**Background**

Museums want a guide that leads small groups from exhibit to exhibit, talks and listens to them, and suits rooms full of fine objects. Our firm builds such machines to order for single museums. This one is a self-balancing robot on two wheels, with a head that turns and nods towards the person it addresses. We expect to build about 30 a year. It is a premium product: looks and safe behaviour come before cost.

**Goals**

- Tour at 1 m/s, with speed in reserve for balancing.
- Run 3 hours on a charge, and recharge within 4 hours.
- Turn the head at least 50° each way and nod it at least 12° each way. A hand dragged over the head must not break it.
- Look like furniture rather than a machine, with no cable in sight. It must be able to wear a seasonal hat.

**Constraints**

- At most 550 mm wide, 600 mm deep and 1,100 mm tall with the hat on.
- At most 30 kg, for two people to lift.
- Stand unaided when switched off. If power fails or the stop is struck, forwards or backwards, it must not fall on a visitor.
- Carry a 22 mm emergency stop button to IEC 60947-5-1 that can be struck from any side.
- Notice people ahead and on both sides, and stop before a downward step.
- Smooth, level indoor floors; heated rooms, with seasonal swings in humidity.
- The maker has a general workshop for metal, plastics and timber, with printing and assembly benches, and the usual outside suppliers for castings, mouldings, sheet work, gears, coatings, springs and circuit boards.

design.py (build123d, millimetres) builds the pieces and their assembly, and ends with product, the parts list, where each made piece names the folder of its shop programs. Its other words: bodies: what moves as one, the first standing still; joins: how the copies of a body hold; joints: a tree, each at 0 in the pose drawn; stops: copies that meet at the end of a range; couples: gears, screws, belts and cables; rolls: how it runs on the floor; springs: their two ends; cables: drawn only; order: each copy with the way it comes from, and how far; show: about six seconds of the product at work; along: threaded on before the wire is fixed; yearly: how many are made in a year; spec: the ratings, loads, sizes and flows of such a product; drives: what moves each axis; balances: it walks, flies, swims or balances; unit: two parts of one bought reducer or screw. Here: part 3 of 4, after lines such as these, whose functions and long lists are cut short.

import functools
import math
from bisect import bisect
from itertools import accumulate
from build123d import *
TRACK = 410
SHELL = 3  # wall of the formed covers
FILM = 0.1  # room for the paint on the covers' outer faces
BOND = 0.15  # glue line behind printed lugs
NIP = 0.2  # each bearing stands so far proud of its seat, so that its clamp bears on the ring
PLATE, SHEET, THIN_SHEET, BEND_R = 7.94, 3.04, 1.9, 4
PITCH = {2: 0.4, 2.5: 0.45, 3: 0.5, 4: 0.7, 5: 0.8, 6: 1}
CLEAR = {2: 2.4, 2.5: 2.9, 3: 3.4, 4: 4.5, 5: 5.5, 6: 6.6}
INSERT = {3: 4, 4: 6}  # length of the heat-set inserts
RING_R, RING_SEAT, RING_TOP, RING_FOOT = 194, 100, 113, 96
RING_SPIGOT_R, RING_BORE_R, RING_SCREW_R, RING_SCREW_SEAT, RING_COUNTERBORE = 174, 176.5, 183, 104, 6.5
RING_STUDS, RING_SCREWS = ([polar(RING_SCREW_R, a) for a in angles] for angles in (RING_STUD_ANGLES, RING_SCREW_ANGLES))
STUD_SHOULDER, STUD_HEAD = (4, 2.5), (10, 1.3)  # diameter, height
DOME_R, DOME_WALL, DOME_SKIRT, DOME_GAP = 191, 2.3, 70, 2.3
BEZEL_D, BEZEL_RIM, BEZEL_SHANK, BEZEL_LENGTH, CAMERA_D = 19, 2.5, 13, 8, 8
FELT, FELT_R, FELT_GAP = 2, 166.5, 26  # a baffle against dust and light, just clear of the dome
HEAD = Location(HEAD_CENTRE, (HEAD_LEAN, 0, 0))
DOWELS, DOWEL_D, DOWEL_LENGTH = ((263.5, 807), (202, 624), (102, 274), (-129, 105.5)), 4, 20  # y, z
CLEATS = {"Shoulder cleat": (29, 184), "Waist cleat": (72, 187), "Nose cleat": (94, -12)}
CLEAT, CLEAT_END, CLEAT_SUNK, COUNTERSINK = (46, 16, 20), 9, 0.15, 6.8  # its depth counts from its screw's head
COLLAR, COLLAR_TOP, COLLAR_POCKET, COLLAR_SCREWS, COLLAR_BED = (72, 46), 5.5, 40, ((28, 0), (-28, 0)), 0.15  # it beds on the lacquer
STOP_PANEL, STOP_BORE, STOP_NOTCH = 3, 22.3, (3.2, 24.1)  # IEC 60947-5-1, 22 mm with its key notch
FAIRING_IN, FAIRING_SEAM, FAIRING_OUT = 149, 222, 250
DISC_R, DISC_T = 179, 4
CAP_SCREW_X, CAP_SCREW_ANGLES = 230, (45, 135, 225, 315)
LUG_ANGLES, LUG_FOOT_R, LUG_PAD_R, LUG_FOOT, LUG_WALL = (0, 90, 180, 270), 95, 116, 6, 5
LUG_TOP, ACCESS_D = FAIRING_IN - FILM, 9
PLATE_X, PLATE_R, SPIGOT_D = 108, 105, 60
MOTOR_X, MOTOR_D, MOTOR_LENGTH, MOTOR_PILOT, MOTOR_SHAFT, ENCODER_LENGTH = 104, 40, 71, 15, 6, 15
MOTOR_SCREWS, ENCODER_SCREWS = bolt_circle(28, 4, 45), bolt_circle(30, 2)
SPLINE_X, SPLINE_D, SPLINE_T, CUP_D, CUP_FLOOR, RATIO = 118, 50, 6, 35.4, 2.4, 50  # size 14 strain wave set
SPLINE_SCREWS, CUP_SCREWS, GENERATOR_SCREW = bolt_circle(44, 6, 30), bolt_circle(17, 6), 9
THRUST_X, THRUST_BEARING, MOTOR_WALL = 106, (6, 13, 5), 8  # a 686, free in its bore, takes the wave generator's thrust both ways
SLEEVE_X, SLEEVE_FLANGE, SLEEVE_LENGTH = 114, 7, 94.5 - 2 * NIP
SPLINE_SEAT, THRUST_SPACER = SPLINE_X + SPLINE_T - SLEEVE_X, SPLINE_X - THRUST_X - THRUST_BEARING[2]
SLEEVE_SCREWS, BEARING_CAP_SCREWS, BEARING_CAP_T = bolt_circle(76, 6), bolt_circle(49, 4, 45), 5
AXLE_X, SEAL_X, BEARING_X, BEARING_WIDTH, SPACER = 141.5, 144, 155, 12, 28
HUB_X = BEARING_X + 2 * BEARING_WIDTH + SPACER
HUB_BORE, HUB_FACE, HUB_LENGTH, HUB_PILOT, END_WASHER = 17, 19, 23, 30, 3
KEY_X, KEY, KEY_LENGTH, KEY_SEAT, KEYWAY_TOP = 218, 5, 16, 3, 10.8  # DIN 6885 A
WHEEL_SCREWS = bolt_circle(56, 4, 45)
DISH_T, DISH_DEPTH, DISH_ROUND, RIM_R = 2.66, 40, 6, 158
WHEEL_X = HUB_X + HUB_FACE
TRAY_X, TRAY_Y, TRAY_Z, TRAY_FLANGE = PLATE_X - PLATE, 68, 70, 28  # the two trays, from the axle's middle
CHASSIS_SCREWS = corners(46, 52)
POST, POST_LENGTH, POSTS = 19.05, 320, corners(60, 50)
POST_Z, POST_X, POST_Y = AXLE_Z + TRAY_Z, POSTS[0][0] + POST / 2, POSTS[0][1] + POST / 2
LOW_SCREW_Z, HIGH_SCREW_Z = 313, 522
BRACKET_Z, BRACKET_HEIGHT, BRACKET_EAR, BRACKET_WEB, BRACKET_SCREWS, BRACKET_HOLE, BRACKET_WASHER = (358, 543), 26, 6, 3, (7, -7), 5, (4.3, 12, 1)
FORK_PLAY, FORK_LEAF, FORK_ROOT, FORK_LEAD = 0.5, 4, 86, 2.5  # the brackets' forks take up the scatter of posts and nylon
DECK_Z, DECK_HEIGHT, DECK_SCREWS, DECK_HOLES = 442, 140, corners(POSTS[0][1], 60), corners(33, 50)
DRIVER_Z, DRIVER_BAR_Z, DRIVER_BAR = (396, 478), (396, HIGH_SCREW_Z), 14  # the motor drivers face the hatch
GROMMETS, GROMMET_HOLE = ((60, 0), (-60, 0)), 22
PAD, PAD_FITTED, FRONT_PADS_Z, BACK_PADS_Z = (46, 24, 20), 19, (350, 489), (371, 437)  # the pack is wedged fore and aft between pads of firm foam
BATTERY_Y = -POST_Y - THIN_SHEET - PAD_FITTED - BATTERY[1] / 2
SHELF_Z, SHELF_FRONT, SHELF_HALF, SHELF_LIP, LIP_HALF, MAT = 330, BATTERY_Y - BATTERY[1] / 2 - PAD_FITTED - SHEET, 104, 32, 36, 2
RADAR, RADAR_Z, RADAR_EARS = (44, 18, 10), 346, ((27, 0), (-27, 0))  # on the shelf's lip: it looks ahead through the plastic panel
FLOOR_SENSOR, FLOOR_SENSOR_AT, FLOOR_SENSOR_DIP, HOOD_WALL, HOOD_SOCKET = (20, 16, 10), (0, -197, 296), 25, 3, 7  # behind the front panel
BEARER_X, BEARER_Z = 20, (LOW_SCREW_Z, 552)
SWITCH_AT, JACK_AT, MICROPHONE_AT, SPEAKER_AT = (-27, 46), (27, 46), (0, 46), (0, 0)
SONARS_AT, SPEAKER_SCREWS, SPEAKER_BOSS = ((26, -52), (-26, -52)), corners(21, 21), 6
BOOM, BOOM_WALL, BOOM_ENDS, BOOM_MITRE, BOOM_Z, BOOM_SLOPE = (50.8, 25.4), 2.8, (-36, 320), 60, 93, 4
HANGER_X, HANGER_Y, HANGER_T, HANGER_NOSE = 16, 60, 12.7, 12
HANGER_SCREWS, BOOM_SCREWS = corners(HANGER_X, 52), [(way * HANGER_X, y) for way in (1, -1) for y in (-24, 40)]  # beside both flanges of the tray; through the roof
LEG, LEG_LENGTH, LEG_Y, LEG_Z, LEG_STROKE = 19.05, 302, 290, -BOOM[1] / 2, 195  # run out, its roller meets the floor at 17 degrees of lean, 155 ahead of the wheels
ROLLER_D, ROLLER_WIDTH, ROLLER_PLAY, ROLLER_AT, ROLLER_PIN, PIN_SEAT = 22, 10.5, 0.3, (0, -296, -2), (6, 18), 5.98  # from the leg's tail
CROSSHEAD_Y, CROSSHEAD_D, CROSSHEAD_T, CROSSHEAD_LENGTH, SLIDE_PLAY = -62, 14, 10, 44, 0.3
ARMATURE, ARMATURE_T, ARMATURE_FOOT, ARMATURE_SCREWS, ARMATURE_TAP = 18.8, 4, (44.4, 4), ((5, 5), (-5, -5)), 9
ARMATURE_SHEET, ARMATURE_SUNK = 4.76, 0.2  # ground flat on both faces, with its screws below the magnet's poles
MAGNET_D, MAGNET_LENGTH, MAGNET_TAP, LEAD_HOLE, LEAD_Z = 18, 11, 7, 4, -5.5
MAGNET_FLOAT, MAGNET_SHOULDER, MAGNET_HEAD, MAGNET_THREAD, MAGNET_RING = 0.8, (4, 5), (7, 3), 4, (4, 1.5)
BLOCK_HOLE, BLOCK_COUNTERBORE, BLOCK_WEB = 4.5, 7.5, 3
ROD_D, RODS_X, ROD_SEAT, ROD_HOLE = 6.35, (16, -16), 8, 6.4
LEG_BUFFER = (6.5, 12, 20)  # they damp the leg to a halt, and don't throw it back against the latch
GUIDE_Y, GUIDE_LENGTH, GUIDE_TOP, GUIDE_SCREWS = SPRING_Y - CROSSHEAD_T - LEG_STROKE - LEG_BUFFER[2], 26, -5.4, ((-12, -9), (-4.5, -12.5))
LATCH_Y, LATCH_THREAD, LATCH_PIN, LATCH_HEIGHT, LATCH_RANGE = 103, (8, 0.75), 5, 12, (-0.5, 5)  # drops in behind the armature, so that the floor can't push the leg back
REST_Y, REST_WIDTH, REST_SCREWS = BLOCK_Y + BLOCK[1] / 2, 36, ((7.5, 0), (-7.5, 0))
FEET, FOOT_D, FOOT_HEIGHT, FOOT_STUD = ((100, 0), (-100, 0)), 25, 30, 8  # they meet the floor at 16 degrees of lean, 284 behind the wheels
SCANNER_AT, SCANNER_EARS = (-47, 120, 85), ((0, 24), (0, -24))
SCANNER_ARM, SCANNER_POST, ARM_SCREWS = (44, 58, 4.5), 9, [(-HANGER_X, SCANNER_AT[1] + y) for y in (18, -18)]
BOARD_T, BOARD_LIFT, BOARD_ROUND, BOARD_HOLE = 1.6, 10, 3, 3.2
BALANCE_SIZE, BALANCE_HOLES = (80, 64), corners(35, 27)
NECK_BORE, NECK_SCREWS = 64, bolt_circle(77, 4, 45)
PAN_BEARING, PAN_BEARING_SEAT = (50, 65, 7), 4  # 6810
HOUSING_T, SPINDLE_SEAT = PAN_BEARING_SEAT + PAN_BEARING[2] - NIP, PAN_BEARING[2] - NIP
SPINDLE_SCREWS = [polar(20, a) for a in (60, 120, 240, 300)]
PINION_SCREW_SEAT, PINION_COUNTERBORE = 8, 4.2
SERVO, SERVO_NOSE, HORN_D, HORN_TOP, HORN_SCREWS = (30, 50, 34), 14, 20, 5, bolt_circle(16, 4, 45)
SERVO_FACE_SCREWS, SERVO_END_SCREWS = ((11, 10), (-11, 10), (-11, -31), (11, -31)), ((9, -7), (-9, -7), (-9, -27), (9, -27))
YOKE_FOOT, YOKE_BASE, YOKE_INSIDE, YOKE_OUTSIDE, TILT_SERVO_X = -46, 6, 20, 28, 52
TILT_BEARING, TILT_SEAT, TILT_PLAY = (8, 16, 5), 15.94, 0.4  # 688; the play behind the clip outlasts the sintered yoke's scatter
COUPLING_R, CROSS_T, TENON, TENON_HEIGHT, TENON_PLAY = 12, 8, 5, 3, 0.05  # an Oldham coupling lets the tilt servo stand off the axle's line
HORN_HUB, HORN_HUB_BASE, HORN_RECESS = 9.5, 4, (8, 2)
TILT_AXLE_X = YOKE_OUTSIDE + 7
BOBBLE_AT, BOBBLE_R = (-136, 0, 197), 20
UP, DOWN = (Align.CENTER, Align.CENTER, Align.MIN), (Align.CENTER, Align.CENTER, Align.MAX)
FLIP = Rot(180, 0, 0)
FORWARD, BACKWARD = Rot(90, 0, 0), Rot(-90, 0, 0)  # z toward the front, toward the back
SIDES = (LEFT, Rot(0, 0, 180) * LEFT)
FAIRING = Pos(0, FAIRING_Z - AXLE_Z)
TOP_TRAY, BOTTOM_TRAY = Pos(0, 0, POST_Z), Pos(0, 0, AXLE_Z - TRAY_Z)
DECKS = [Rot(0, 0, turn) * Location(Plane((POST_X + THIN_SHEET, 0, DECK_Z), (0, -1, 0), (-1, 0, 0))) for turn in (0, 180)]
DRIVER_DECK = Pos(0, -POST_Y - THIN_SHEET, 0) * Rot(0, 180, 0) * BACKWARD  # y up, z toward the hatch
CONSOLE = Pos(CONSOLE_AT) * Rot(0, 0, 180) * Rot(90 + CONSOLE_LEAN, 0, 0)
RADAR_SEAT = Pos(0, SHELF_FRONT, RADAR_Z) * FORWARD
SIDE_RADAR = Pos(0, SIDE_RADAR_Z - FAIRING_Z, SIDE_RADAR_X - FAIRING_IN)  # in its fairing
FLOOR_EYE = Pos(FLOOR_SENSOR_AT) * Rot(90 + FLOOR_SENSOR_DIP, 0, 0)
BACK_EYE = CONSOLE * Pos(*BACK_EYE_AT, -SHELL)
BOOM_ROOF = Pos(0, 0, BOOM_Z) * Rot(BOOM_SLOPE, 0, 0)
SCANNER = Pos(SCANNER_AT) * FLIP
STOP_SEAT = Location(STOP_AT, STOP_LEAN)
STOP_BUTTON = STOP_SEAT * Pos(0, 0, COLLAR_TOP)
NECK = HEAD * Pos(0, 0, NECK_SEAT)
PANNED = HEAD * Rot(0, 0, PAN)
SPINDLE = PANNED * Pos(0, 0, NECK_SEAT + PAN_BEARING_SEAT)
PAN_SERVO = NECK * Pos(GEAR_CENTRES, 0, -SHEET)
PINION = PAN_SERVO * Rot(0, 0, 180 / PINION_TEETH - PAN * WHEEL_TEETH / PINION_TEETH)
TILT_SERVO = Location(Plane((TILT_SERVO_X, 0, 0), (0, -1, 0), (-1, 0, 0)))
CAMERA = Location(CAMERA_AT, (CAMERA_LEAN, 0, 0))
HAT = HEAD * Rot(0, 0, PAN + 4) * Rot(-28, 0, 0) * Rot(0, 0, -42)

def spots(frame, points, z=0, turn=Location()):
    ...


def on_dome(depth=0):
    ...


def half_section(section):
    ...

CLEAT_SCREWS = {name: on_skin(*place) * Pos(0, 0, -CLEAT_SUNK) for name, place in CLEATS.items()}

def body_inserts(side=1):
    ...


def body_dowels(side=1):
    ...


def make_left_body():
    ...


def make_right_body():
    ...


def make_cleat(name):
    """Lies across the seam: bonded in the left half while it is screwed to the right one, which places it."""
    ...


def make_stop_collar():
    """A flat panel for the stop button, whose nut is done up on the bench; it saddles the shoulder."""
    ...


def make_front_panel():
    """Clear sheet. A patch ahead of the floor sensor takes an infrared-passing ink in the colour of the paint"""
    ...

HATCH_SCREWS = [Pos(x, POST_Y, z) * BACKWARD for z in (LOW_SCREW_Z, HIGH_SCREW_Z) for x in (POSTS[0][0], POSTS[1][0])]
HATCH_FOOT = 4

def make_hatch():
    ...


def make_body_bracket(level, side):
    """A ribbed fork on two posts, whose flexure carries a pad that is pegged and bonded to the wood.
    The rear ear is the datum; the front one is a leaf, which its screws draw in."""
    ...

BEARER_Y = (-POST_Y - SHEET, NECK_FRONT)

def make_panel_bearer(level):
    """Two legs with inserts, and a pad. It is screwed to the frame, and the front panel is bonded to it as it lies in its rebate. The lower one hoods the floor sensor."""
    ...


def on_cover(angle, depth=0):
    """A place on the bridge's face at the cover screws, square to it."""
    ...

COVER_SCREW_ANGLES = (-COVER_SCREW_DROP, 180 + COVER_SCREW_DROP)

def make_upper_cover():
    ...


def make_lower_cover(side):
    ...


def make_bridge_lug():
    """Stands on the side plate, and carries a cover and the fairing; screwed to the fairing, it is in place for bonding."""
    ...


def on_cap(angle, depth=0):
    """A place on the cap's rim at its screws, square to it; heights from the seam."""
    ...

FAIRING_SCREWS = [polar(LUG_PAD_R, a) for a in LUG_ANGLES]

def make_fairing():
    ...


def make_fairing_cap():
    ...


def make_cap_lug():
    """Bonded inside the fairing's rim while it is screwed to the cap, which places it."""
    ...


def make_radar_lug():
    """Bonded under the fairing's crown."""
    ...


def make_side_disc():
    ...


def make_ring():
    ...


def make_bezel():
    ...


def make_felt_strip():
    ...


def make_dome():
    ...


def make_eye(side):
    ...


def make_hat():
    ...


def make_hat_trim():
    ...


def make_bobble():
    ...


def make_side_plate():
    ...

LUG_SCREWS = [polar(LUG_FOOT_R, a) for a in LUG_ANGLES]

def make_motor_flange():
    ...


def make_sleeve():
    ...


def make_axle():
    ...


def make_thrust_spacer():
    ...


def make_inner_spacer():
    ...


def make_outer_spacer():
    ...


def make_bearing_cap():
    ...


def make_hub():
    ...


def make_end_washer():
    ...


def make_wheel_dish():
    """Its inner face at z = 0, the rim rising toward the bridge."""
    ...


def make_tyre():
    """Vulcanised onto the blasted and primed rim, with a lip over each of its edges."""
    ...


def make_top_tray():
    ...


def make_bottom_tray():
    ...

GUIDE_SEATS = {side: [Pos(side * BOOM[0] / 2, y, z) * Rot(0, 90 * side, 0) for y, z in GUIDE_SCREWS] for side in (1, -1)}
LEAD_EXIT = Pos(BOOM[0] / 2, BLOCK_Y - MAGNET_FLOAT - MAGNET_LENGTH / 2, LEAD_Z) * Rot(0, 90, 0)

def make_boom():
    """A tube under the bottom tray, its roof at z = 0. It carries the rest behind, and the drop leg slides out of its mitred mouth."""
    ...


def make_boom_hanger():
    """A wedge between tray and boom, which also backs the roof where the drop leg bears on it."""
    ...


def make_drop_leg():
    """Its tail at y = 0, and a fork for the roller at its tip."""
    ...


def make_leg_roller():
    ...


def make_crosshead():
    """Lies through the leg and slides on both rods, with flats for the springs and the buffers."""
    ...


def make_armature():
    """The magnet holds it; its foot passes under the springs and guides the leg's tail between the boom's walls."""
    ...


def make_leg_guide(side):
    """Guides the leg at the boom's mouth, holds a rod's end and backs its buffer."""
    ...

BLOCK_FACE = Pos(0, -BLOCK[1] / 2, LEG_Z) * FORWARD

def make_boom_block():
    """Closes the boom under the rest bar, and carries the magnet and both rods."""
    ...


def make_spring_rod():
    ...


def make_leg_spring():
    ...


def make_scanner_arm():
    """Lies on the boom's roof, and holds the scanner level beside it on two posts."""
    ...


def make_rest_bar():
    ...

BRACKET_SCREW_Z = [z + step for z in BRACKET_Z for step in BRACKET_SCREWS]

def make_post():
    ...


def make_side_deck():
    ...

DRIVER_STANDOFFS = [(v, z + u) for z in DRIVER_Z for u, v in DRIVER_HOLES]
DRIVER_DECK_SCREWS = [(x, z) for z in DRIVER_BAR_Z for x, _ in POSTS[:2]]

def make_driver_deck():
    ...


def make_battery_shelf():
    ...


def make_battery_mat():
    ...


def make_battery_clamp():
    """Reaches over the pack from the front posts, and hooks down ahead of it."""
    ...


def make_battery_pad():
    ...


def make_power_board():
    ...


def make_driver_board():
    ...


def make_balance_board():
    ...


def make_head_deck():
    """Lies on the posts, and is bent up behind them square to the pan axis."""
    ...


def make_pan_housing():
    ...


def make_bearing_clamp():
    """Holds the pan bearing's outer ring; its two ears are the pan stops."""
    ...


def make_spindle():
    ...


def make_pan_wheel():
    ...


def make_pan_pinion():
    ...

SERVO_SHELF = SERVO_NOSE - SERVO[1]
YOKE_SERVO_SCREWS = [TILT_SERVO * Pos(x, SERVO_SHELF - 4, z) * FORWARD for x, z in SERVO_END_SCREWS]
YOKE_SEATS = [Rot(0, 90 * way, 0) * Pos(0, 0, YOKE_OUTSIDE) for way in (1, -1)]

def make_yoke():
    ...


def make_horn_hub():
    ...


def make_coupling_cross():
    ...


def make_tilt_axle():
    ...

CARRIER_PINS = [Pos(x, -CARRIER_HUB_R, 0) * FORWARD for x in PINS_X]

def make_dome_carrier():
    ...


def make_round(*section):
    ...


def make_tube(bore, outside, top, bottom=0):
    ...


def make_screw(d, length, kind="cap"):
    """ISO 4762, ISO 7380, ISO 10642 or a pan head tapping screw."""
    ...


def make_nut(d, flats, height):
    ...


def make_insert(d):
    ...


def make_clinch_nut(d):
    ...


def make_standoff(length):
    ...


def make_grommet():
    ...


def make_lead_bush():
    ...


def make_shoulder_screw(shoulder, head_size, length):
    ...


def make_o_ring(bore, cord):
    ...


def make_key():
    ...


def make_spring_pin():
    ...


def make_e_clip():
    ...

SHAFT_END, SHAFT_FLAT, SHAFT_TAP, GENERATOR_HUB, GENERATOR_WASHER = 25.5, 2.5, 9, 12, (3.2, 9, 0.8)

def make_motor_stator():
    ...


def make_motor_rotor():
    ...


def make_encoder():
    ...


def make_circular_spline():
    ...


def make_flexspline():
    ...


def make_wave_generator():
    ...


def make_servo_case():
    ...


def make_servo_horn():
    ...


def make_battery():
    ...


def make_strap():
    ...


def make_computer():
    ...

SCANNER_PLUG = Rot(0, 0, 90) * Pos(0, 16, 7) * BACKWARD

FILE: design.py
def make_scanner():
    with BuildPart() as scanner:
        with BuildSketch():
            SlotOverall(58, 12, rotation=90)
        extrude(amount=2)
        with BuildSketch():
            RectangleRounded(38, 38, 8)
        extrude(amount=14)
        Cylinder(17.5, 34, align=UP)
        with Locations(SCANNER_PLUG):
            Box(8, 4, 3, align=UP, mode=Mode.SUBTRACT)
        with Locations(*SCANNER_EARS):
            Hole(CLEAR[3] / 2)
    return scanner.part


def make_speaker():
    with BuildPart() as speaker:
        with BuildSketch():
            RectangleRounded(52, 52, 5)
        extrude(amount=2)
        revolve(half_section(((0, 0), (23, 0), (23, 4), (14, 12), (14, 22), (0, 22))), Axis.Z)
        Cone(21, 6, 8, align=UP, mode=Mode.SUBTRACT)
        with Locations(*SPEAKER_SCREWS):
            Hole(1.6)
    return speaker.part


def make_stop_button():
    with BuildPart() as button:
        add(make_round((0, -38), (10, -38), (10, -11), (11, -11), (11, 0), (14.5, 0), (14.5, 7, 1), (9, 7), (9, 15), (20, 15, 1), (20, 23, 3), (0, 26)))
        Box(3, 12.7, 2.5, align=(Align.CENTER, Align.MIN, Align.MAX))  # its key
    return button.part


def make_sonar():
    return make_round((0, -26), (9, -26, 1), (9, 0), (11.5, 0), (11.5, 2.5, 1), (7, 2.5), (7, 1.5), (0, 1.5))


def make_rocker_switch():
    with BuildPart() as switch:
        Box(7.8, 4.8, 17.1, align=DOWN)
        Box(19, 12.7, 11, align=DOWN)
        with BuildSketch(Plane.XZ):  # spring wings, which catch behind the panel
            Polygon((-10.2, -SHELL), (-9.5, -9), (9.5, -9), (10.2, -SHELL), align=None)
        extrude(amount=4, both=True)
        Box(21, 15, 2, align=UP)
        with BuildSketch(Plane.XZ):
            Polygon((-8.3, 2), (8.3, 2), (8.3, 5.1), (-8.3, 3.1), align=None)
        extrude(amount=5, both=True)
    return switch.part


def make_charging_socket():
    return make_round((0, -13), (3.25, -13), (3.25, -8), (4, -8), (4, 0), (5, 0), (5, 2), (2.8, 2), (2.8, -7), (0, -7))


def make_foot():
    return make_round((0, -FOOT_HEIGHT), (FOOT_D / 2, -FOOT_HEIGHT, 4), (FOOT_D / 2, 0), (3, 0), (3, FOOT_STUD, 0.7), (0, FOOT_STUD))


def make_holding_magnet():
    return make_round((0, MAGNET_TAP), (1.5, MAGNET_TAP), (1.5, 0), (MAGNET_D / 2, 0), (MAGNET_D / 2, MAGNET_LENGTH), (0, MAGNET_LENGTH))


LATCH_STEM, LATCH_SHOULDER = 3, 8


def make_latch_body():
    with BuildPart() as body:
        add(make_tube(LATCH_STEM + 0.06, LATCH_THREAD[0], LATCH_HEIGHT, -BOOM_WALL))
        add(make_nut(LATCH_THREAD[0], 10, 5))
        with Locations((0, 0, LATCH_SHOULDER - LATCH_RANGE[0])):
            Cylinder(LATCH_PIN / 2 + 0.03, LATCH_HEIGHT, align=DOWN, mode=Mode.SUBTRACT)
    return body.part


def make_latch_pin():
    tip, knob, r, stem = LEG_Z + LEG / 2, LATCH_HEIGHT + LATCH_RANGE[1], LATCH_PIN / 2, LATCH_STEM / 2
    return make_round((0, tip), (r, tip, 0.4), (r, LATCH_SHOULDER), (stem, LATCH_SHOULDER), (stem, knob), (7.5, knob), (7.5, knob + 7, 1.5), (0, knob + 7))


FLOOR_PLUG = Pos(0, 0, 3 - FLOOR_SENSOR[2]) * FLIP


def make_floor_sensor():
    with BuildPart() as sensor:
        Box(*FLOOR_SENSOR, align=DOWN)
        Box(7, 4, 0.5, align=DOWN, mode=Mode.SUBTRACT)
        with Locations(FLOOR_PLUG):
            Box(7, 4, 3, align=UP, mode=Mode.SUBTRACT)
    return sensor.part


RADAR_PLUG = Pos(RADAR[0] / 2 - 3, 0, 7) * Rot(0, 0, 90) * FORWARD


def make_radar():
    with BuildPart() as radar:
        with BuildSketch():
            SlotCenterPoint((0, 0), RADAR_EARS[0], 9)
        extrude(amount=2)
        Box(*RADAR, align=UP)
        with Locations(RADAR_PLUG):
            Box(9, 4, 3, align=UP, mode=Mode.SUBTRACT)
        with Locations(*RADAR_EARS):
            Hole(CLEAR[3] / 2)
    return radar.part


# ================================================================ where each copy stands
def both(*places):
    return [side * place for side in SIDES for place in places]


def out(x, points=((0, 0),), turn=Location()):
    """Places on both drives, so far from the robot's middle."""
    return both(*spots(Location(), points, x, turn))


HOME = [Location()]
ENCODER_X = MOTOR_X - MOTOR_LENGTH
RIM = FAIRING * Pos(0, 0, FAIRING_SEAM)
REST = BOOM_ROOF * Pos(0, REST_Y)
LEG_TAIL = BOOM_ROOF * Pos(0, LEG_Y, LEG_Z)
ROLLER = LEG_TAIL * Pos(ROLLER_AT) * Rot(0, 90, 0)
LATCH = BOOM_ROOF * Pos(0, LATCH_Y)
MAGNET = REST * BLOCK_FACE * Pos(0, 0, MAGNET_FLOAT)
SPRING_SEATS = [REST * BLOCK_FACE * Pos(x, 0) for x in RODS_X]
FAIRINGS = both(FAIRING * Pos(0, 0, FAIRING_IN))
SIDE_RADARS = [fairing * SIDE_RADAR for fairing in FAIRINGS]
POWER = DECKS[0] * Pos(0, 0, BOARD_LIFT)
BALANCE = TOP_TRAY * Pos(0, 0, BOARD_LIFT - SHEET)
DRIVERS = spots(DRIVER_DECK, [(0, z) for z in DRIVER_Z], BOARD_LIFT, Rot(0, 0, -90))
PACK = Pos(0, BATTERY_Y, SHELF_Z + SHEET + MAT)
PAN_WHEEL = SPINDLE * Pos(0, 0, PAN_BEARING[2])
TILT_HORN, TILT_AXLE = (PANNED * TILT_SERVO * Pos(0, 0, z) for z in (HORN_TOP, TILT_SERVO_X - TILT_AXLE_X))
SPEAKER = CONSOLE * Pos(*SPEAKER_AT, -SHELL - SPEAKER_BOSS) * FLIP
TRAY_SCREWS = {way: [(y, z) for y, z in CHASSIS_SCREWS if z * way > 0] for way in (1, -1)}
BEARER_SCREWS = [[Pos(way * BEARER_X, y, z) * BACKWARD for way in (1, -1)] for y, z in zip(BEARER_Y, BEARER_Z)]
BRACKET_SEATS = [Pos(x, 0, z) * (Pos(0, POST_Y + BRACKET_EAR) * BACKWARD if y > 0 else Pos(0, -POST_Y - FORK_PLAY - FORK_LEAF) * FORWARD) for z in BRACKET_SCREW_Z for x, y in POSTS]
AT = {
    **dict.fromkeys(("Left body", "Right body", "Front panel", "Hatch", "Battery shelf", "Battery clamp", "Head deck", "Lower bearer", "Upper bearer", "Left lower bracket",
                     "Left upper bracket", "Right lower bracket", "Right upper bracket"), HOME),
    **dict.fromkeys(("Dome", "Left eye", "Right eye", "Yoke", "Dome carrier"), [PANNED]),
    # wheel drives
    "Side plate": out(PLATE_X), "Motor flange": out(MOTOR_X), "Motor stator": out(MOTOR_X), "Motor rotor": out(MOTOR_X),
    "Motor screw": out(MOTOR_X + MOTOR_WALL, MOTOR_SCREWS), "Encoder": out(ENCODER_X), "Encoder screw": out(ENCODER_X - ENCODER_LENGTH, ENCODER_SCREWS, FLIP),
    "Wave generator": out(SPLINE_X), "Set screw": out(SPLINE_X + GENERATOR_SCREW, [(SHAFT_FLAT + 4, 0)], Rot(0, 90, 0)),
    **dict.fromkeys(("Thrust bearing inner ring", "Thrust bearing outer ring"), out(THRUST_X)), "Thrust spacer": out(SPLINE_X - THRUST_SPACER),
    "Generator washer": out(SPLINE_X + GENERATOR_HUB), "Generator screw": out(SPLINE_X + GENERATOR_HUB + GENERATOR_WASHER[2]),
    "Circular spline": out(SPLINE_X), "Spline screw": out(SPLINE_X, SPLINE_SCREWS, FLIP), "O-ring": out(SLEEVE_X + 3),
    "Flexspline": out(SPLINE_X), "Flexspline screw": out(AXLE_X - CUP_FLOOR, CUP_SCREWS, FLIP),
    "Sleeve": out(SLEEVE_X), "Sleeve screw": out(SLEEVE_X + SLEEVE_FLANGE, SLEEVE_SCREWS), "Lip seal": out(SEAL_X), "Axle": out(AXLE_X),
    **dict.fromkeys(("Axle bearing inner ring", "Axle bearing outer ring"), both(Pos(0, 0, BEARING_X), Pos(0, 0, HUB_X - BEARING_WIDTH))),
    **dict.fromkeys(("Inner spacer", "Outer spacer"), out(BEARING_X + BEARING_WIDTH)),
    "Bearing cap": out(HUB_X), "Bearing cap screw": out(HUB_X + BEARING_CAP_T, BEARING_CAP_SCREWS), "Key": out(KEY_X),
    "Hub": out(HUB_X), "End washer": out(HUB_X + HUB_LENGTH), "End screw": out(HUB_X + HUB_LENGTH + END_WASHER),
    "Wheel dish": out(WHEEL_X, turn=FLIP), "Wheel screw": out(WHEEL_X + DISH_T, WHEEL_SCREWS), "Tyre": out(TRACK / 2),
    # chassis
    "Top tray": [TOP_TRAY], "Bottom tray": [BOTTOM_TRAY], "Chassis screw": out(PLATE_X, CHASSIS_SCREWS),
    "Top tray nut": out(TRAY_X - SHEET, TRAY_SCREWS[1], FLIP), "Bottom tray nut": out(TRAY_X - SHEET, TRAY_SCREWS[-1], FLIP),
    "Grommet": spots(TOP_TRAY, GROMMETS, -SHEET),
    "Balance standoff": spots(TOP_TRAY, BALANCE_HOLES, -SHEET), "Balance board": [BALANCE], "Balance board screw": spots(BALANCE, BALANCE_HOLES, BOARD_T),
    # boom, rest and drop leg
    **dict.fromkeys(("Boom", "Left leg guide", "Right leg guide", "Scanner arm"), [BOOM_ROOF]), "Boom screw": spots(BOOM_ROOF, BOOM_SCREWS, -BOOM_WALL, FLIP),
    "Boom hanger": [Pos(way * HANGER_X, 0) for way in (1, -1)], "Hanger screw": spots(BOTTOM_TRAY, HANGER_SCREWS, SHEET),
    "Rest bar": [REST], "Rest screw": spots(REST, REST_SCREWS, PLATE), "Rest foot": spots(REST, FEET),
    "Boom block": [REST], "Holding magnet": [MAGNET], "Magnet screw": [MAGNET * FLIP],
    "Magnet O-ring": [MAGNET * FLIP * Pos(0, 0, (MAGNET_FLOAT + BLOCK_WEB + MAGNET_SHOULDER[1]) / 2)],
    "Spring rod": [p * Pos(0, 0, -ROD_SEAT) for p in SPRING_SEATS], "Leg spring": SPRING_SEATS,
    "Leg buffer": [BOOM_ROOF * Pos(x, GUIDE_Y, LEG_Z) * BACKWARD for x in RODS_X], "Guide screw": [BOOM_ROOF * p for p in GUIDE_SEATS[1] + GUIDE_SEATS[-1]],
    "Drop leg": [LEG_TAIL], "Crosshead": [LEG_TAIL * Pos(0, CROSSHEAD_Y)], "Armature": [LEG_TAIL], "Armature screw": spots(LEG_TAIL * BACKWARD, ARMATURE_SCREWS, ARMATURE_T - ARMATURE_SUNK),
    "Leg roller": [ROLLER * Pos(0, 0, -ROLLER_WIDTH / 2)], "Roller pin": [ROLLER * Pos(0, 0, -ROLLER_PIN[1] / 2)], "Latch body": [LATCH], "Latch pin": [LATCH],
    "Lead bush": [BOOM_ROOF * LEAD_EXIT], "Arm screw": spots(BOOM_ROOF, ARM_SCREWS, SCANNER_ARM[2]),
    "Scanner": [SCANNER], "Scanner screw": spots(SCANNER, SCANNER_EARS, 2),
    # frame
    "Post": spots(TOP_TRAY, POSTS), "Post foot screw": spots(TOP_TRAY, POSTS, -SHEET, FLIP), "Post head screw": spots(TOP_TRAY, POSTS, POST_LENGTH + SHEET),
    "Side deck": DECKS, "Deck screw": [p for deck in DECKS for p in spots(deck, DECK_SCREWS, 0, FLIP)],
    "Power standoff": spots(DECKS[0], DECK_HOLES), "Power board": [POWER], "Power board screw": spots(POWER, DECK_HOLES, BOARD_T),
    "Computer": [DECKS[1] * Pos(0, 0, THIN_SHEET)], "Computer screw": spots(DECKS[1], DECK_HOLES, 0, FLIP),
    "Radar": [RADAR_SEAT, *SIDE_RADARS], "Radar nut": spots(RADAR_SEAT, RADAR_EARS, -SHEET, FLIP), "Radar screw": spots(RADAR_SEAT, RADAR_EARS, 2),

    "Driver deck": [DRIVER_DECK], "Driver deck screw": spots(DRIVER_DECK, DRIVER_DECK_SCREWS[:2], 0, FLIP), "Driver standoff": spots(DRIVER_DECK, DRIVER_STANDOFFS),
    "Driver board": DRIVERS, "Driver board screw": spots(DRIVER_DECK, DRIVER_STANDOFFS, BOARD_LIFT + BOARD_T),
    "Shelf screw": [Pos(x, -POST_Y - SHEET, LOW_SCREW_Z) * FORWARD for x, _ in POSTS[:2]],
    "Battery mat": [PACK * Pos(0, 0, -MAT)], "Battery": [PACK], "Battery strap": [Pos(0, BATTERY_Y, SHELF_Z)],
    "Battery pad": [Pos(0, SHELF_FRONT + SHEET, z) * BACKWARD for z in FRONT_PADS_Z] + spots(DRIVER_DECK, [(0, z) for z in BACK_PADS_Z], 0, FLIP),
    "Clamp screw": spots(DRIVER_DECK, DRIVER_DECK_SCREWS[2:], -SHEET, FLIP),
    # neck and head
    "Neck nut": spots(NECK, NECK_SCREWS, -SHEET, FLIP), "Pan housing": [NECK], "Bearing clamp": [NECK * Pos(0, 0, HOUSING_T + NIP)],
    "Housing screw": spots(NECK, NECK_SCREWS, HOUSING_T + NIP + SHEET), "Pan bearing outer ring": [SPINDLE], "Pan bearing inner ring": [SPINDLE], "Spindle": [SPINDLE],
    "Pan wheel": [PAN_WHEEL], "Spindle screw": spots(PANNED, SPINDLE_SCREWS, YOKE_FOOT + YOKE_BASE),
    "Pan servo": [PAN_SERVO], "Pan servo horn": [PINION], "Pan servo screw": spots(PAN_SERVO, SERVO_FACE_SCREWS, SHEET),
    "Pan pinion": [PINION * Pos(0, 0, HORN_TOP)], "Pinion screw": spots(PINION, HORN_SCREWS, HORN_TOP + PINION_SCREW_SEAT),
    "Tilt servo": [PANNED * TILT_SERVO], "Tilt servo horn": [PANNED * TILT_SERVO], "Tilt servo screw": [PANNED * p for p in YOKE_SERVO_SCREWS],
    **dict.fromkeys(("Tilt bearing inner ring", "Tilt bearing outer ring"), [PANNED * p * Pos(0, 0, -TILT_BEARING[2]) for p in YOKE_SEATS]),
    "Horn hub": [TILT_HORN], "Horn screw": spots(TILT_HORN, HORN_SCREWS, HORN_HUB_BASE), "Coupling cross": [TILT_AXLE * Pos(0, 0, TENON_HEIGHT - CROSS_T)],
    "Tilt axle": [TILT_AXLE], "E-clip": [PANNED * YOKE_SEATS[1] * Pos(0, 0, TILT_PLAY + 0.05)],
    "Carrier pin": [PANNED * p for p in CARRIER_PINS],
    "Dome insert": [PANNED * p for p in on_dome(DOME_WALL)], "Dome screw": [PANNED * p for p in on_dome()],
    "Ring": [HEAD], "Ring insert": body_inserts(1) + body_inserts(-1), "Ring stud": spots(HEAD, RING_STUDS, RING_SEAT), "Ring screw": spots(HEAD, RING_SCREWS, RING_SCREW_SEAT),
    "Bezel": [HEAD * CAMERA], "Camera": [HEAD * CAMERA], "Felt strip": [HEAD * Pos(0, 0, RING_FOOT - FELT)],
    "Hat": [HAT], "Hat trim": [HAT], "Bobble": [HAT * Pos(BOBBLE_AT)],
    # body
    "Dowel": [p * Pos(0, 0, -DOWEL_LENGTH / 2) for p in body_dowels()],
    "Bracket washer": BRACKET_SEATS, "Bracket screw": [p * Pos(0, 0, BRACKET_WASHER[2]) for p in BRACKET_SEATS],
    **{name: [p] for name, p in CLEAT_SCREWS.items()}, "Cleat screw": list(CLEAT_SCREWS.values()), "Cleat insert": [p * Pos(0, 0, -CLEAT[2]) * FLIP for p in CLEAT_SCREWS.values()],
    "Bearer insert": sum(BEARER_SCREWS, []), "Bearer screw": [p * Pos(0, 0, SHEET) for p in sum(BEARER_SCREWS, [])],
    "Hatch screw": [p * Pos(0, 0, HATCH_FOOT) for p in HATCH_SCREWS], "Floor sensor": [FLOOR_EYE, BACK_EYE],
    "Stop collar": [STOP_SEAT], "Collar insert": spots(STOP_SEAT, COLLAR_SCREWS), "Collar screw": spots(STOP_BUTTON, COLLAR_SCREWS),
    "Stop button": [STOP_BUTTON], "Stop button nut": [STOP_BUTTON * Pos(0, 0, -STOP_PANEL) * FLIP], "Main switch": spots(CONSOLE, [SWITCH_AT]),
    "Charging socket": spots(CONSOLE, [JACK_AT]), "Socket nut": spots(CONSOLE, [JACK_AT], -SHELL, FLIP), "Microphone": spots(CONSOLE, [MICROPHONE_AT], -SHELL, FLIP),
    "Sonar": spots(CONSOLE, SONARS_AT), "Sonar nut": spots(CONSOLE, SONARS_AT, -SHELL, FLIP), "Speaker": [SPEAKER], "Speaker screw": spots(SPEAKER, SPEAKER_SCREWS, 2),
    # bridge and fairings
    "Upper cover": SIDES, "Left lower cover": SIDES[:1], "Right lower cover": SIDES[1:],
    "Bridge lug": both(*[Rot(0, 0, a) for a in LUG_ANGLES]), "Lug screw": out(PLATE_X + LUG_FOOT, LUG_SCREWS),
    "Fairing insert": out(LUG_TOP, FAIRING_SCREWS), "Fairing screw": out(FAIRING_IN + SHELL, FAIRING_SCREWS),
    "Cover insert": both(*[on_cover(a, SHELL + BOND) for a in COVER_SCREW_ANGLES]), "Cover screw": both(*[on_cover(a, -FILM) for a in COVER_SCREW_ANGLES]),
    "Radar lug": FAIRINGS, "Side radar screw": [p for radar in SIDE_RADARS for p in spots(radar, RADAR_EARS, 2)],
    "Fairing": FAIRINGS, "Fairing cap": both(RIM), "Side disc": both(FAIRING * Pos(0, 0, FAIRING_OUT - DISC_T)),
    "Cap lug": both(*[RIM * Rot(0, 0, a) for a in CAP_SCREW_ANGLES]), "Cap insert": both(*[RIM * on_cap(a, SHELL + BOND) for a in CAP_SCREW_ANGLES]),
    "Cap screw": both(*[RIM * on_cap(a, -FILM) for a in CAP_SCREW_ANGLES]),
}

if __name__ == "__main__":
    assembly = Compound(children=[
        *[p * make_left_body() for p in AT["Left body"]],  # Left body
        *[p * make_right_body() for p in AT["Right body"]],  # Right body
        *[p * make_round((0, 0), (DOWEL_D / 2, 0, 0.4), (DOWEL_D / 2, DOWEL_LENGTH, 0.4), (0, DOWEL_LENGTH)) for p in AT["Dowel"]],  # Dowel
        *[p * make_body_bracket(0, 1) for p in AT["Left lower bracket"]],  # Left lower bracket
        *[p * make_body_bracket(1, 1) for p in AT["Left upper bracket"]],  # Left upper bracket
        *[p * make_body_bracket(0, -1) for p in AT["Right lower bracket"]],  # Right lower bracket
        *[p * make_body_bracket(1, -1) for p in AT["Right upper bracket"]],  # Right upper bracket
        *[p * make_screw(4, 16) for p in AT["Bracket screw"]],  # Bracket screw
        *[p * make_tube(*BRACKET_WASHER) for p in AT["Bracket washer"]],  # Bracket washer
        *[p * make_cleat("Shoulder cleat") for p in AT["Shoulder cleat"]],  # Shoulder cleat
        *[p * make_cleat("Waist cleat") for p in AT["Waist cleat"]],  # Waist cleat
        *[p * make_cleat("Nose cleat") for p in AT["Nose cleat"]],  # Nose cleat
        *[p * make_insert(3) for p in AT["Cleat insert"]],  # Cleat insert
        *[p * make_screw(3, 20, "countersunk") for p in AT["Cleat screw"]],  # Cleat screw
        *[p * make_front_panel() for p in AT["Front panel"]],  # Front panel
        *[p * make_panel_bearer(0) for p in AT["Lower bearer"]],  # Lower bearer
        *[p * make_panel_bearer(1) for p in AT["Upper bearer"]],  # Upper bearer
        *[p * make_insert(4) for p in AT["Bearer insert"]],  # Bearer insert
        *[p * make_screw(4, 10) for p in AT["Bearer screw"]],  # Bearer screw
        *[p * make_hatch() for p in AT["Hatch"]],  # Hatch
        *[p * make_screw(4, 12) for p in AT["Hatch screw"]],  # Hatch screw
        *[p * make_stop_collar() for p in AT["Stop collar"]],  # Stop collar
        *[p * make_insert(3) for p in AT["Collar insert"]],  # Collar insert
        *[p * make_screw(3, 10, "button") for p in AT["Collar screw"]],  # Collar screw
        *[p * make_stop_button() for p in AT["Stop button"]],  # Stop button
        *[p * make_nut(22, 27, 5) for p in AT["Stop button nut"]],  # Stop button nut
        *[p * make_rocker_switch() for p in AT["Main switch"]],  # Main switch
        *[p * make_charging_socket() for p in AT["Charging socket"]],  # Charging socket
        *[p * make_nut(8, 13, 4) for p in AT["Socket nut"]],  # Socket nut
        *[p * make_round((0, 0), (4.85, 0), (4.85, 5, 0.3), (0, 5)) for p in AT["Microphone"]],  # Microphone
        *[p * make_speaker() for p in AT["Speaker"]],  # Speaker
        *[p * make_screw(2.9, 9.5, "tapping") for p in AT["Speaker screw"]],  # Speaker screw
        *[p * make_sonar() for p in AT["Sonar"]],  # Sonar
        *[p * make_nut(18, 22, 4) for p in AT["Sonar nut"]],  # Sonar nut
        *[p * make_ring() for p in AT["Ring"]],  # Ring
        *[p * make_insert(3) for p in AT["Ring insert"]],  # Ring insert
        *[p * make_shoulder_screw(STUD_SHOULDER, STUD_HEAD, INSERT[3]) for p in AT["Ring stud"]],  # Ring stud
        *[p * make_screw(3, 8) for p in AT["Ring screw"]],  # Ring screw
        *[p * make_bezel() for p in AT["Bezel"]],  # Bezel
        *[p * make_round((0, -10), (CAMERA_D / 2, -10), (CAMERA_D / 2, 1, 0.4), (2.8, 1), (2.8, 2.6), (1.6, 3.2), (0, 3.4)) for p in AT["Camera"]],  # Camera
        *[p * make_felt_strip() for p in AT["Felt strip"]],  # Felt strip
        *[p * make_dome() for p in AT["Dome"]],  # Dome
        *[p * make_eye(1) for p in AT["Left eye"]],  # Left eye
        *[p * make_eye(-1) for p in AT["Right eye"]],  # Right eye
        *[p * make_screw(3, 6, "button") for p in AT["Dome screw"]],  # Dome screw
        *[p * make_insert(3) for p in AT["Dome insert"]],  # Dome insert
        *[p * make_dome_carrier() for p in AT["Dome carrier"]],  # Dome carrier
        *[p * make_spring_pin() for p in AT["Carrier pin"]],  # Carrier pin
        *[p * make_hat() for p in AT["Hat"]],  # Hat
        *[p * make_hat_trim() for p in AT["Hat trim"]],  # Hat trim
        *[p * make_bobble() for p in AT["Bobble"]],  # Bobble
        *[p * make_upper_cover() for p in AT["Upper cover"]],  # Upper cover
        *[p * make_lower_cover(1) for p in AT["Left lower cover"]],  # Left lower cover
        *[p * make_lower_cover(-1) for p in AT["Right lower cover"]],  # Right lower cover
        *[p * make_screw(3, 8, "button") for p in AT["Cover screw"]],  # Cover screw
        *[p * make_insert(3) for p in AT["Cover insert"]],  # Cover insert
        *[p * make_bridge_lug() for p in AT["Bridge lug"]],  # Bridge lug
        *[p * make_screw(4, 14) for p in AT["Lug screw"]],  # Lug screw
        *[p * make_fairing() for p in AT["Fairing"]],  # Fairing
        *[p * make_screw(4, 10, "button") for p in AT["Fairing screw"]],  # Fairing screw
        *[p * make_insert(4) for p in AT["Fairing insert"]],  # Fairing insert
        *[p * make_fairing_cap() for p in AT["Fairing cap"]],  # Fairing cap
        *[p * make_cap_lug() for p in AT["Cap lug"]],  # Cap lug
        *[p * make_insert(3) for p in AT["Cap insert"]],  # Cap insert
        *[p * make_screw(3, 8, "button") for p in AT["Cap screw"]],  # Cap screw
        *[p * make_side_disc() for p in AT["Side disc"]],  # Side disc
        *[p * make_tyre() for p in AT["Tyre"]],  # Tyre
        *[p * make_wheel_dish() for p in AT["Wheel dish"]],  # Wheel dish
        *[p * make_screw(6, 12) for p in AT["Wheel screw"]],  # Wheel screw
        *[p * make_hub() for p in AT["Hub"]],  # Hub
        *[p * make_key() for p in AT["Key"]],  # Key
        *[p * make_end_washer() for p in AT["End washer"]],  # End washer
        *[p * make_screw(6, 16) for p in AT["End screw"]],  # End screw
        *[p * make_axle() for p in AT["Axle"]],  # Axle
        *[p * make_tube(20, 27, BEARING_WIDTH) for p in AT["Axle bearing inner ring"]],  # Axle bearing inner ring
        *[p * make_tube(27.5, 42, BEARING_WIDTH) for p in AT["Axle bearing outer ring"]],  # Axle bearing outer ring
        *[p * make_inner_spacer() for p in AT["Inner spacer"]],  # Inner spacer
        *[p * make_outer_spacer() for p in AT["Outer spacer"]],  # Outer spacer
        *[p * make_bearing_cap() for p in AT["Bearing cap"]],  # Bearing cap
        *[p * make_screw(3, 10) for p in AT["Bearing cap screw"]],  # Bearing cap screw
        *[p * make_round((12.5, 1), (14, 0), (14, 5.5), (16.5, 5.5), (16.5, 0), (18.5, 0), (18.5, 7, 0.5), (13, 7)) for p in AT["Lip seal"]],  # Lip seal
        *[p * make_sleeve() for p in AT["Sleeve"]],  # Sleeve
        *[p * make_screw(5, 20) for p in AT["Sleeve screw"]],  # Sleeve screw
        *[p * make_o_ring(55, 1.5) for p in AT["O-ring"]],  # O-ring
        *[p * make_flexspline() for p in AT["Flexspline"]],  # Flexspline
        *[p * make_screw(4, 8) for p in AT["Flexspline screw"]],  # Flexspline screw
        *[p * make_circular_spline() for p in AT["Circular spline"]],  # Circular spline
        *[p * make_screw(3, 12) for p in AT["Spline screw"]],  # Spline screw
        *[p * make_wave_generator() for p in AT["Wave generator"]],  # Wave generator
        *[p * make_round((0, -4), (1.5, -4, 0.35), (1.5, 0), (0.8, 0), (0.8, -1.5), (0, -1.5)) for p in AT["Set screw"]],  # Set screw
        *[p * make_motor_flange() for p in AT["Motor flange"]],  # Motor flange
        *[p * make_motor_stator() for p in AT["Motor stator"]],  # Motor stator
        *[p * make_motor_rotor() for p in AT["Motor rotor"]],  # Motor rotor
        *[p * make_screw(3, 12) for p in AT["Motor screw"]],  # Motor screw
        *[p * make_tube(THRUST_BEARING[0], 8.4, THRUST_BEARING[2]) for p in AT["Thrust bearing inner ring"]],  # Thrust bearing inner ring
        *[p * make_tube(8.9, *THRUST_BEARING[1:]) for p in AT["Thrust bearing outer ring"]],  # Thrust bearing outer ring
        *[p * make_thrust_spacer() for p in AT["Thrust spacer"]],  # Thrust spacer
        *[p * make_tube(*GENERATOR_WASHER) for p in AT["Generator washer"]],  # Generator washer
        *[p * make_screw(3, 8) for p in AT["Generator screw"]],  # Generator screw
        *[p * make_encoder() for p in AT["Encoder"]],  # Encoder
        *[p * make_screw(2.5, 20) for p in AT["Encoder screw"]],  # Encoder screw
        *[p * make_side_plate() for p in AT["Side plate"]],  # Side plate
        *[p * make_screw(5, 14) for p in AT["Chassis screw"]],  # Chassis screw
        *[p * make_top_tray() for p in AT["Top tray"]],  # Top tray
        *[p * make_clinch_nut(5) for p in AT["Top tray nut"]],  # Top tray nut
        *[p * make_grommet() for p in AT["Grommet"]],  # Grommet
        *[p * make_balance_board() for p in AT["Balance board"]],  # Balance board
        *[p * make_standoff(BOARD_LIFT) for p in AT["Balance standoff"]],  # Balance standoff
        *[p * make_screw(3, 6) for p in AT["Balance board screw"]],  # Balance board screw
        *[p * make_bottom_tray() for p in AT["Bottom tray"]],  # Bottom tray
        *[p * make_clinch_nut(5) for p in AT["Bottom tray nut"]],  # Bottom tray nut
        *[p * make_driver_deck() for p in AT["Driver deck"]],  # Driver deck
        *[p * make_screw(4, 10) for p in AT["Driver deck screw"]],  # Driver deck screw
        *[p * make_driver_board() for p in AT["Driver board"]],  # Driver board
        *[p * make_standoff(BOARD_LIFT) for p in AT["Driver standoff"]],  # Driver standoff
        *[p * make_screw(3, 6) for p in AT["Driver board screw"]],  # Driver board screw
        *[p * make_boom() for p in AT["Boom"]],  # Boom
        *[p * make_boom_hanger() for p in AT["Boom hanger"]],  # Boom hanger
        *[p * make_screw(4, 12) for p in AT["Hanger screw"]],  # Hanger screw
        *[p * make_screw(4, 12, "button") for p in AT["Boom screw"]],  # Boom screw
        *[p * make_drop_leg() for p in AT["Drop leg"]],  # Drop leg
        *[p * make_leg_roller() for p in AT["Leg roller"]],  # Leg roller
        *[p * make_round((0, 0), (ROLLER_PIN[0] / 2, 0, 0.6), (ROLLER_PIN[0] / 2, ROLLER_PIN[1], 0.6), (0, ROLLER_PIN[1])) for p in AT["Roller pin"]],  # Roller pin
        *[p * make_crosshead() for p in AT["Crosshead"]],  # Crosshead
        *[p * make_armature() for p in AT["Armature"]],  # Armature
        *[p * make_screw(3, 12, "countersunk") for p in AT["Armature screw"]],  # Armature screw
        *[p * make_leg_guide(1) for p in AT["Left leg guide"]],  # Left leg guide
        *[p * make_leg_guide(-1) for p in AT["Right leg guide"]],  # Right leg guide
        *[p * make_screw(2.9, 9.5, "tapping") for p in AT["Guide screw"]],  # Guide screw
        *[p * make_tube(*LEG_BUFFER) for p in AT["Leg buffer"]],  # Leg buffer
        *[p * make_spring_rod() for p in AT["Spring rod"]],  # Spring rod
        *[p * make_leg_spring() for p in AT["Leg spring"]],  # Leg spring
        *[p * make_boom_block() for p in AT["Boom block"]],  # Boom block
        *[p * make_holding_magnet() for p in AT["Holding magnet"]],  # Holding magnet
        *[p * make_o_ring(*MAGNET_RING) for p in AT["Magnet O-ring"]],  # Magnet O-ring
        *[p * make_shoulder_screw(MAGNET_SHOULDER, MAGNET_HEAD, MAGNET_THREAD) for p in AT["Magnet screw"]],  # Magnet screw
        *[p * make_lead_bush() for p in AT["Lead bush"]],  # Lead bush
        *[p * make_latch_body() for p in AT["Latch body"]],  # Latch body
        *[p * make_latch_pin() for p in AT["Latch pin"]],  # Latch pin
        *[p * make_rest_bar() for p in AT["Rest bar"]],  # Rest bar
        *[p * make_screw(5, 25) for p in AT["Rest screw"]],  # Rest screw
        *[p * make_foot() for p in AT["Rest foot"]],  # Rest foot
        *[p * make_scanner_arm() for p in AT["Scanner arm"]],  # Scanner arm
        *[p * make_screw(2.9, 9.5, "tapping") for p in AT["Arm screw"]],  # Arm screw
        *[p * make_scanner() for p in AT["Scanner"]],  # Scanner
        *[p * make_screw(2.9, 9.5, "tapping") for p in AT["Scanner screw"]],  # Scanner screw
        *[p * make_radar() for p in AT["Radar"]],  # Radar
        *[p * make_clinch_nut(3) for p in AT["Radar nut"]],  # Radar nut
        *[p * make_screw(3, 6) for p in AT["Radar screw"]],  # Radar screw
        *[p * make_radar_lug() for p in AT["Radar lug"]],  # Radar lug
        *[p * make_screw(2.9, 9.5, "tapping") for p in AT["Side radar screw"]],  # Side radar screw
        *[p * make_floor_sensor() for p in AT["Floor sensor"]],  # Floor sensor
        *[p * make_post() for p in AT["Post"]],  # Post
        *[p * make_screw(5, 14) for p in AT["Post foot screw"]],  # Post foot screw
        *[p * make_screw(5, 14) for p in AT["Post head screw"]],  # Post head screw
        *[p * make_side_deck() for p in AT["Side deck"]],  # Side deck
        *[p * make_screw(4, 10) for p in AT["Deck screw"]],  # Deck screw
        *[p * make_power_board() for p in AT["Power board"]],  # Power board
        *[p * make_standoff(BOARD_LIFT) for p in AT["Power standoff"]],  # Power standoff
        *[p * make_screw(3, 6) for p in AT["Power board screw"]],  # Power board screw
        *[p * make_computer() for p in AT["Computer"]],  # Computer
        *[p * make_screw(3, 6, "button") for p in AT["Computer screw"]],  # Computer screw
        *[p * make_battery_shelf() for p in AT["Battery shelf"]],  # Battery shelf
        *[p * make_screw(4, 12) for p in AT["Shelf screw"]],  # Shelf screw
        *[p * make_battery_mat() for p in AT["Battery mat"]],  # Battery mat
        *[p * make_battery() for p in AT["Battery"]],  # Battery
        *[p * make_strap() for p in AT["Battery strap"]],  # Battery strap
        *[p * make_battery_pad() for p in AT["Battery pad"]],  # Battery pad
        *[p * make_battery_clamp() for p in AT["Battery clamp"]],  # Battery clamp
        *[p * make_screw(4, 14) for p in AT["Clamp screw"]],  # Clamp screw
        *[p * make_head_deck() for p in AT["Head deck"]],  # Head deck
        *[p * make_clinch_nut(3) for p in AT["Neck nut"]],  # Neck nut
        *[p * make_pan_housing() for p in AT["Pan housing"]],  # Pan housing
        *[p * make_bearing_clamp() for p in AT["Bearing clamp"]],  # Bearing clamp
        *[p * make_screw(3, 20) for p in AT["Housing screw"]],  # Housing screw
        *[p * make_tube(PAN_BEARING[0], 57, PAN_BEARING[2]) for p in AT["Pan bearing inner ring"]],  # Pan bearing inner ring
        *[p * make_tube(57.2, *PAN_BEARING[1:]) for p in AT["Pan bearing outer ring"]],  # Pan bearing outer ring
        *[p * make_spindle() for p in AT["Spindle"]],  # Spindle
        *[p * make_pan_wheel() for p in AT["Pan wheel"]],  # Pan wheel
        *[p * make_screw(3, 30) for p in AT["Spindle screw"]],  # Spindle screw
        *[p * make_servo_case() for p in AT["Pan servo"]],  # Pan servo
        *[p * make_servo_horn() for p in AT["Pan servo horn"]],  # Pan servo horn
        *[p * make_screw(2.5, 8) for p in AT["Pan servo screw"]],  # Pan servo screw
        *[p * make_pan_pinion() for p in AT["Pan pinion"]],  # Pan pinion
        *[p * make_screw(2, 12) for p in AT["Pinion screw"]],  # Pinion screw
        *[p * make_yoke() for p in AT["Yoke"]],  # Yoke
        *[p * make_tube(TILT_BEARING[0], 10.6, TILT_BEARING[2]) for p in AT["Tilt bearing inner ring"]],  # Tilt bearing inner ring
        *[p * make_tube(11.1, *TILT_BEARING[1:]) for p in AT["Tilt bearing outer ring"]],  # Tilt bearing outer ring
        *[p * make_servo_case() for p in AT["Tilt servo"]],  # Tilt servo
        *[p * make_servo_horn() for p in AT["Tilt servo horn"]],  # Tilt servo horn
        *[p * make_screw(2.5, 8) for p in AT["Tilt servo screw"]],  # Tilt servo screw
        *[p * make_tilt_axle() for p in AT["Tilt axle"]],  # Tilt axle
        *[p * make_coupling_cross() for p in AT["Coupling cross"]],  # Coupling cross
        *[p * make_horn_hub() for p in AT["Horn hub"]],  # Horn hub
        *[p * make_screw(2, 8) for p in AT["Horn screw"]],  # Horn screw
        *[p * make_e_clip() for p in AT["E-clip"]],  # E-clip
    ])


# ================================================================ the product
def every(*names):
    return [f"{name}-{n + 1}" for name in names for n in range(len(AT[name]))]


def of_side(side, *names):
    return [copy for name in names for copy in every(name)[side * len(AT[name]) // 2:(side + 1) * len(AT[name]) // 2]]


def place_of(copy):
    name, number = copy.rsplit("-", 1)
    return AT[name][int(number) - 1]


def xyz(vector):
    return [round(v, 4) + 0 for v in vector]


def axis_of(place, which=(0, 0, 1)):
    return xyz((place * Pos(which)).position - place.position)


def made(material, finish, folder=None):
    return {"material": material, "finish": finish, "folder": folder}


def bought(name, finish, material, grams, *threads):
    return {"bought": name, "finish": finish, "material": material, "grams": grams, **({"threads": list(threads)} if threads else {})}


def thread(place, d, length, pitch=None, male=False):
    return {"male": male, "d": d, "pitch": pitch or PITCH[d], "from": xyz(place.position), "to": xyz((place * Pos(0, 0, -length)).position)}


def tapped(points, z, d, length, turn=Location()):
    return [thread(place, d, length) for place in spots(Location(), points, z, turn)]


WOOD, WHITE, ALLOY, FOLDED, NYLON = "teak", "white paint", "aluminium 6061-T6", "aluminium 5052-H32", "PA12"
MOTOR = "DC servo motor 40 x 71, 24 V 150 W, 30 mNm/A, floating shaft with shoulder and tapped end"
REDUCER = "strain wave reducer set, size 14, 50:1"
BUS_SERVO = "bus servo 30 x 50 x 34, 12 V, 212:1, 3 Nm, absolute encoder"
PLUNGER = "mini indexing plunger M8 x 0.75 for thin walls, spring-loaded pin 5"
SERVO_THREADS = (*tapped(SERVO_FACE_SCREWS, 0, 2.5, 5.5), *[thread(Pos(x, SERVO_SHELF, z) * FORWARD, 2.5, 5.5) for x, z in SERVO_END_SCREWS])
STANDARD = {
    "BEARING 6004": ["Axle bearing inner ring", "Axle bearing outer ring"],
    "BEARING 686": ["Thrust bearing inner ring", "Thrust bearing outer ring"],
    "BEARING 688": ["Tilt bearing inner ring", "Tilt bearing outer ring"],
    "CLINCH M3": ["Neck nut", "Radar nut"],
    "CLINCH M5": ["Top tray nut", "Bottom tray nut"],
    "DIN6799 6": ["E-clip"],
    "INSERT M3x4": ["Ring insert", "Dome insert", "Cover insert", "Cap insert", "Cleat insert", "Collar insert"],
    "INSERT M4x6": ["Bearer insert", "Fairing insert"],
    "ISO10642 M3x12": ["Armature screw"],
    "ISO10642 M3x20": ["Cleat screw"],
    "ISO2338 4x20": ["Dowel"],
    "ISO2338 6x18": ["Roller pin"],
    "ISO4026 M3x4": ["Set screw"],
    "ISO4035 M8x1": ["Socket nut"],
    "ISO4762 M2.5x20": ["Encoder screw"],
    "ISO4762 M2.5x8": ["Pan servo screw", "Tilt servo screw"],
    "ISO4762 M2x12": ["Pinion screw"],
    "ISO4762 M2x8": ["Horn screw"],
    "ISO4762 M3x10": ["Bearing cap screw"],
    "ISO4762 M3x12": ["Spline screw", "Motor screw"],
    "ISO4762 M3x20": ["Housing screw"],
    "ISO4762 M3x30": ["Spindle screw"],
    "ISO4762 M3x6": ["Balance board screw", "Driver board screw", "Power board screw", "Radar screw"],
    "ISO4762 M3x8": ["Ring screw", "Generator screw"],
    "ISO4762 M4x10": ["Bearer screw", "Deck screw", "Driver deck screw"],
    "ISO4762 M4x12": ["Hatch screw", "Shelf screw", "Hanger screw"],
    "ISO4762 M4x14": ["Lug screw", "Clamp screw"],
    "ISO4762 M4x16": ["Bracket screw"],
    "ISO4762 M4x8": ["Flexspline screw"],
    "ISO4762 M5x14": ["Chassis screw", "Post foot screw", "Post head screw"],
    "ISO4762 M5x20": ["Sleeve screw"],
    "ISO4762 M5x25": ["Rest screw"],
    "ISO4762 M6x12": ["Wheel screw"],
    "ISO4762 M6x16": ["End screw"],
    "ISO7380 M3x10": ["Collar screw"],
    "ISO7380 M3x6": ["Dome screw", "Computer screw"],
    "ISO7380 M4x10": ["Fairing screw"],
    "ISO7380 M4x12": ["Boom screw"],
    "JACK 5.5x2.1": ["Charging socket"],
    "ORING 4x1.5": ["Magnet O-ring"],
    "ORING 55x1.5": ["O-ring"],
    "STANDOFF M3x10": ["Balance standoff", "Driver standoff", "Power standoff"],
    "SWITCH rocker": ["Main switch"],
    "TAPPING 2.9x9.5": ["Speaker screw", "Scanner screw", "Arm screw", "Guide screw", "Side radar screw"],
}
PIECES = {
    **dict.fromkeys(("Left body", "Right body"), made("cherry", WOOD)),
    "Side disc": made("plywood", WOOD), "Front panel": made("PC", "#f0d2b4 paint"), "Hatch": made(NYLON, "#f0d2b4 paint"),
    **dict.fromkeys(("Upper cover", "Left lower cover", "Right lower cover", "Fairing", "Fairing cap"), made("ABS", WHITE)),
    "Ring": made("acrylic", "#d3dde0 plastic"), "Dome": made("PC", "#f7dc08 paint"), "Bezel": made("acrylic", "black plastic"), "Felt strip": made("felt", "grey plastic"),
    **dict.fromkeys(("Left eye", "Right eye"), made("resin", "black plastic")),
    **dict.fromkeys(("Left lower bracket", "Left upper bracket", "Right lower bracket", "Right upper bracket", "Lower bearer", "Upper bearer", "Bridge lug", "Cap lug",
                     "Yoke", "Dome carrier", "Stop collar", *CLEATS, "Radar lug", "Scanner arm", "Crosshead", "Left leg guide", "Right leg guide"), made(NYLON, "white plastic")),
    **dict.fromkeys(("Side plate", "Motor flange", "Sleeve", "Inner spacer", "Outer spacer", "Bearing cap", "Hub", "Post", "Pan housing", "Spindle",
                     "Boom", "Boom hanger", "Boom block", "Drop leg", "Spring rod", "Rest bar", "Horn hub"), made(ALLOY, "aluminium")),
    **dict.fromkeys(("Top tray", "Bottom tray", "Side deck", "Driver deck", "Battery shelf", "Battery clamp", "Head deck", "Bearing clamp", "Wheel dish"), made(FOLDED, "aluminium")),
    "Axle": made("alloy steel 42CrMo4", "steel"), **dict.fromkeys(("End washer", "Thrust spacer", "Tilt axle"), made("stainless steel 303", "stainless steel")),
    **dict.fromkeys(("Pan wheel", "Pan pinion", "Coupling cross"), made("acetal (POM)", "white plastic")),
    "Leg roller": made("acetal (POM)", "black plastic"), "Armature": made("mild steel S235", "zinc steel"), "Leg spring": made("spring steel", "steel"),
    "Tyre": made("rubber NR", "black rubber"), "Battery mat": made("rubber", "black rubber"), "Battery pad": made("foam", "black rubber"),
    **dict.fromkeys(("Power board", "Driver board", "Balance board"), made("FR4", "green plastic")),
    "Motor stator": bought(MOTOR, "black paint", "steel", 340, *tapped(MOTOR_SCREWS, 0, 3, 6), *tapped(ENCODER_SCREWS, -MOTOR_LENGTH, 2.5, 6, FLIP)),
    "Motor rotor": bought(MOTOR, "steel", "steel", 140, thread(Pos(0, 0, SHAFT_END), 3, SHAFT_TAP)), "Generator washer": bought("washer ISO 7093 M3", "steel", "steel", 0.4),
    "Encoder": bought("optical encoder, 500 lines, 5 V", "black plastic", "ABS", 25),
    "Circular spline": bought(REDUCER, "steel", "steel", 42), "Flexspline": bought(REDUCER, "steel", "steel", 14),
    "Wave generator": bought(REDUCER, "steel", "steel", 40, thread(Pos(7, 0, GENERATOR_SCREW) * Rot(0, 90, 0), 3, 4)),
    "Lip seal": bought("shaft seal 25 x 37 x 7, NBR", "black rubber", "rubber NBR", 8), "Key": bought("parallel key DIN 6885 A 5 x 5 x 16", "steel", "steel", 3),
    "Carrier pin": bought("slotted spring pin ISO 8752 3 x 24", "blackened steel", "spring steel", 0.8),
    **{f"Pan bearing {ring} ring": bought("ball bearing 6810-2RS, 50 x 65 x 7", "steel", "steel", 26) for ring in ("inner", "outer")},
    **{f"{axis} servo": bought(BUS_SERVO, "black plastic", "ABS", 76, *SERVO_THREADS) for axis in ("Pan", "Tilt")},
    **{f"{axis} servo horn": bought(BUS_SERVO, "aluminium", "aluminium", 6, *tapped(HORN_SCREWS, HORN_TOP, 2, 4.8)) for axis in ("Pan", "Tilt")},
    "Rest foot": bought("rubber buffer 25 x 30 with M6 stud", "black rubber", "rubber", 24, thread(Pos(0, 0, FOOT_STUD), 6, FOOT_STUD, male=True)),
    "Holding magnet": bought("holding electromagnet 18 x 11, 24 V 1.4 W, 45 N", "zinc steel", "steel", 17, thread(FLIP, 3, MAGNET_TAP)),
    "Magnet screw": bought("shoulder screw 4 x 5, M3, head 7", "stainless steel", "stainless steel", 1.5, thread(Location(), 3, MAGNET_THREAD, male=True)),
    "Leg buffer": bought("low-rebound polyurethane damping buffer 12 x 6.5 x 20, 70 Shore A, rebound 8 % at most", "black rubber", "rubber", 2),
    "Lead bush": bought("rubber grommet for a 4 hole", "black rubber", "rubber", 0.1),
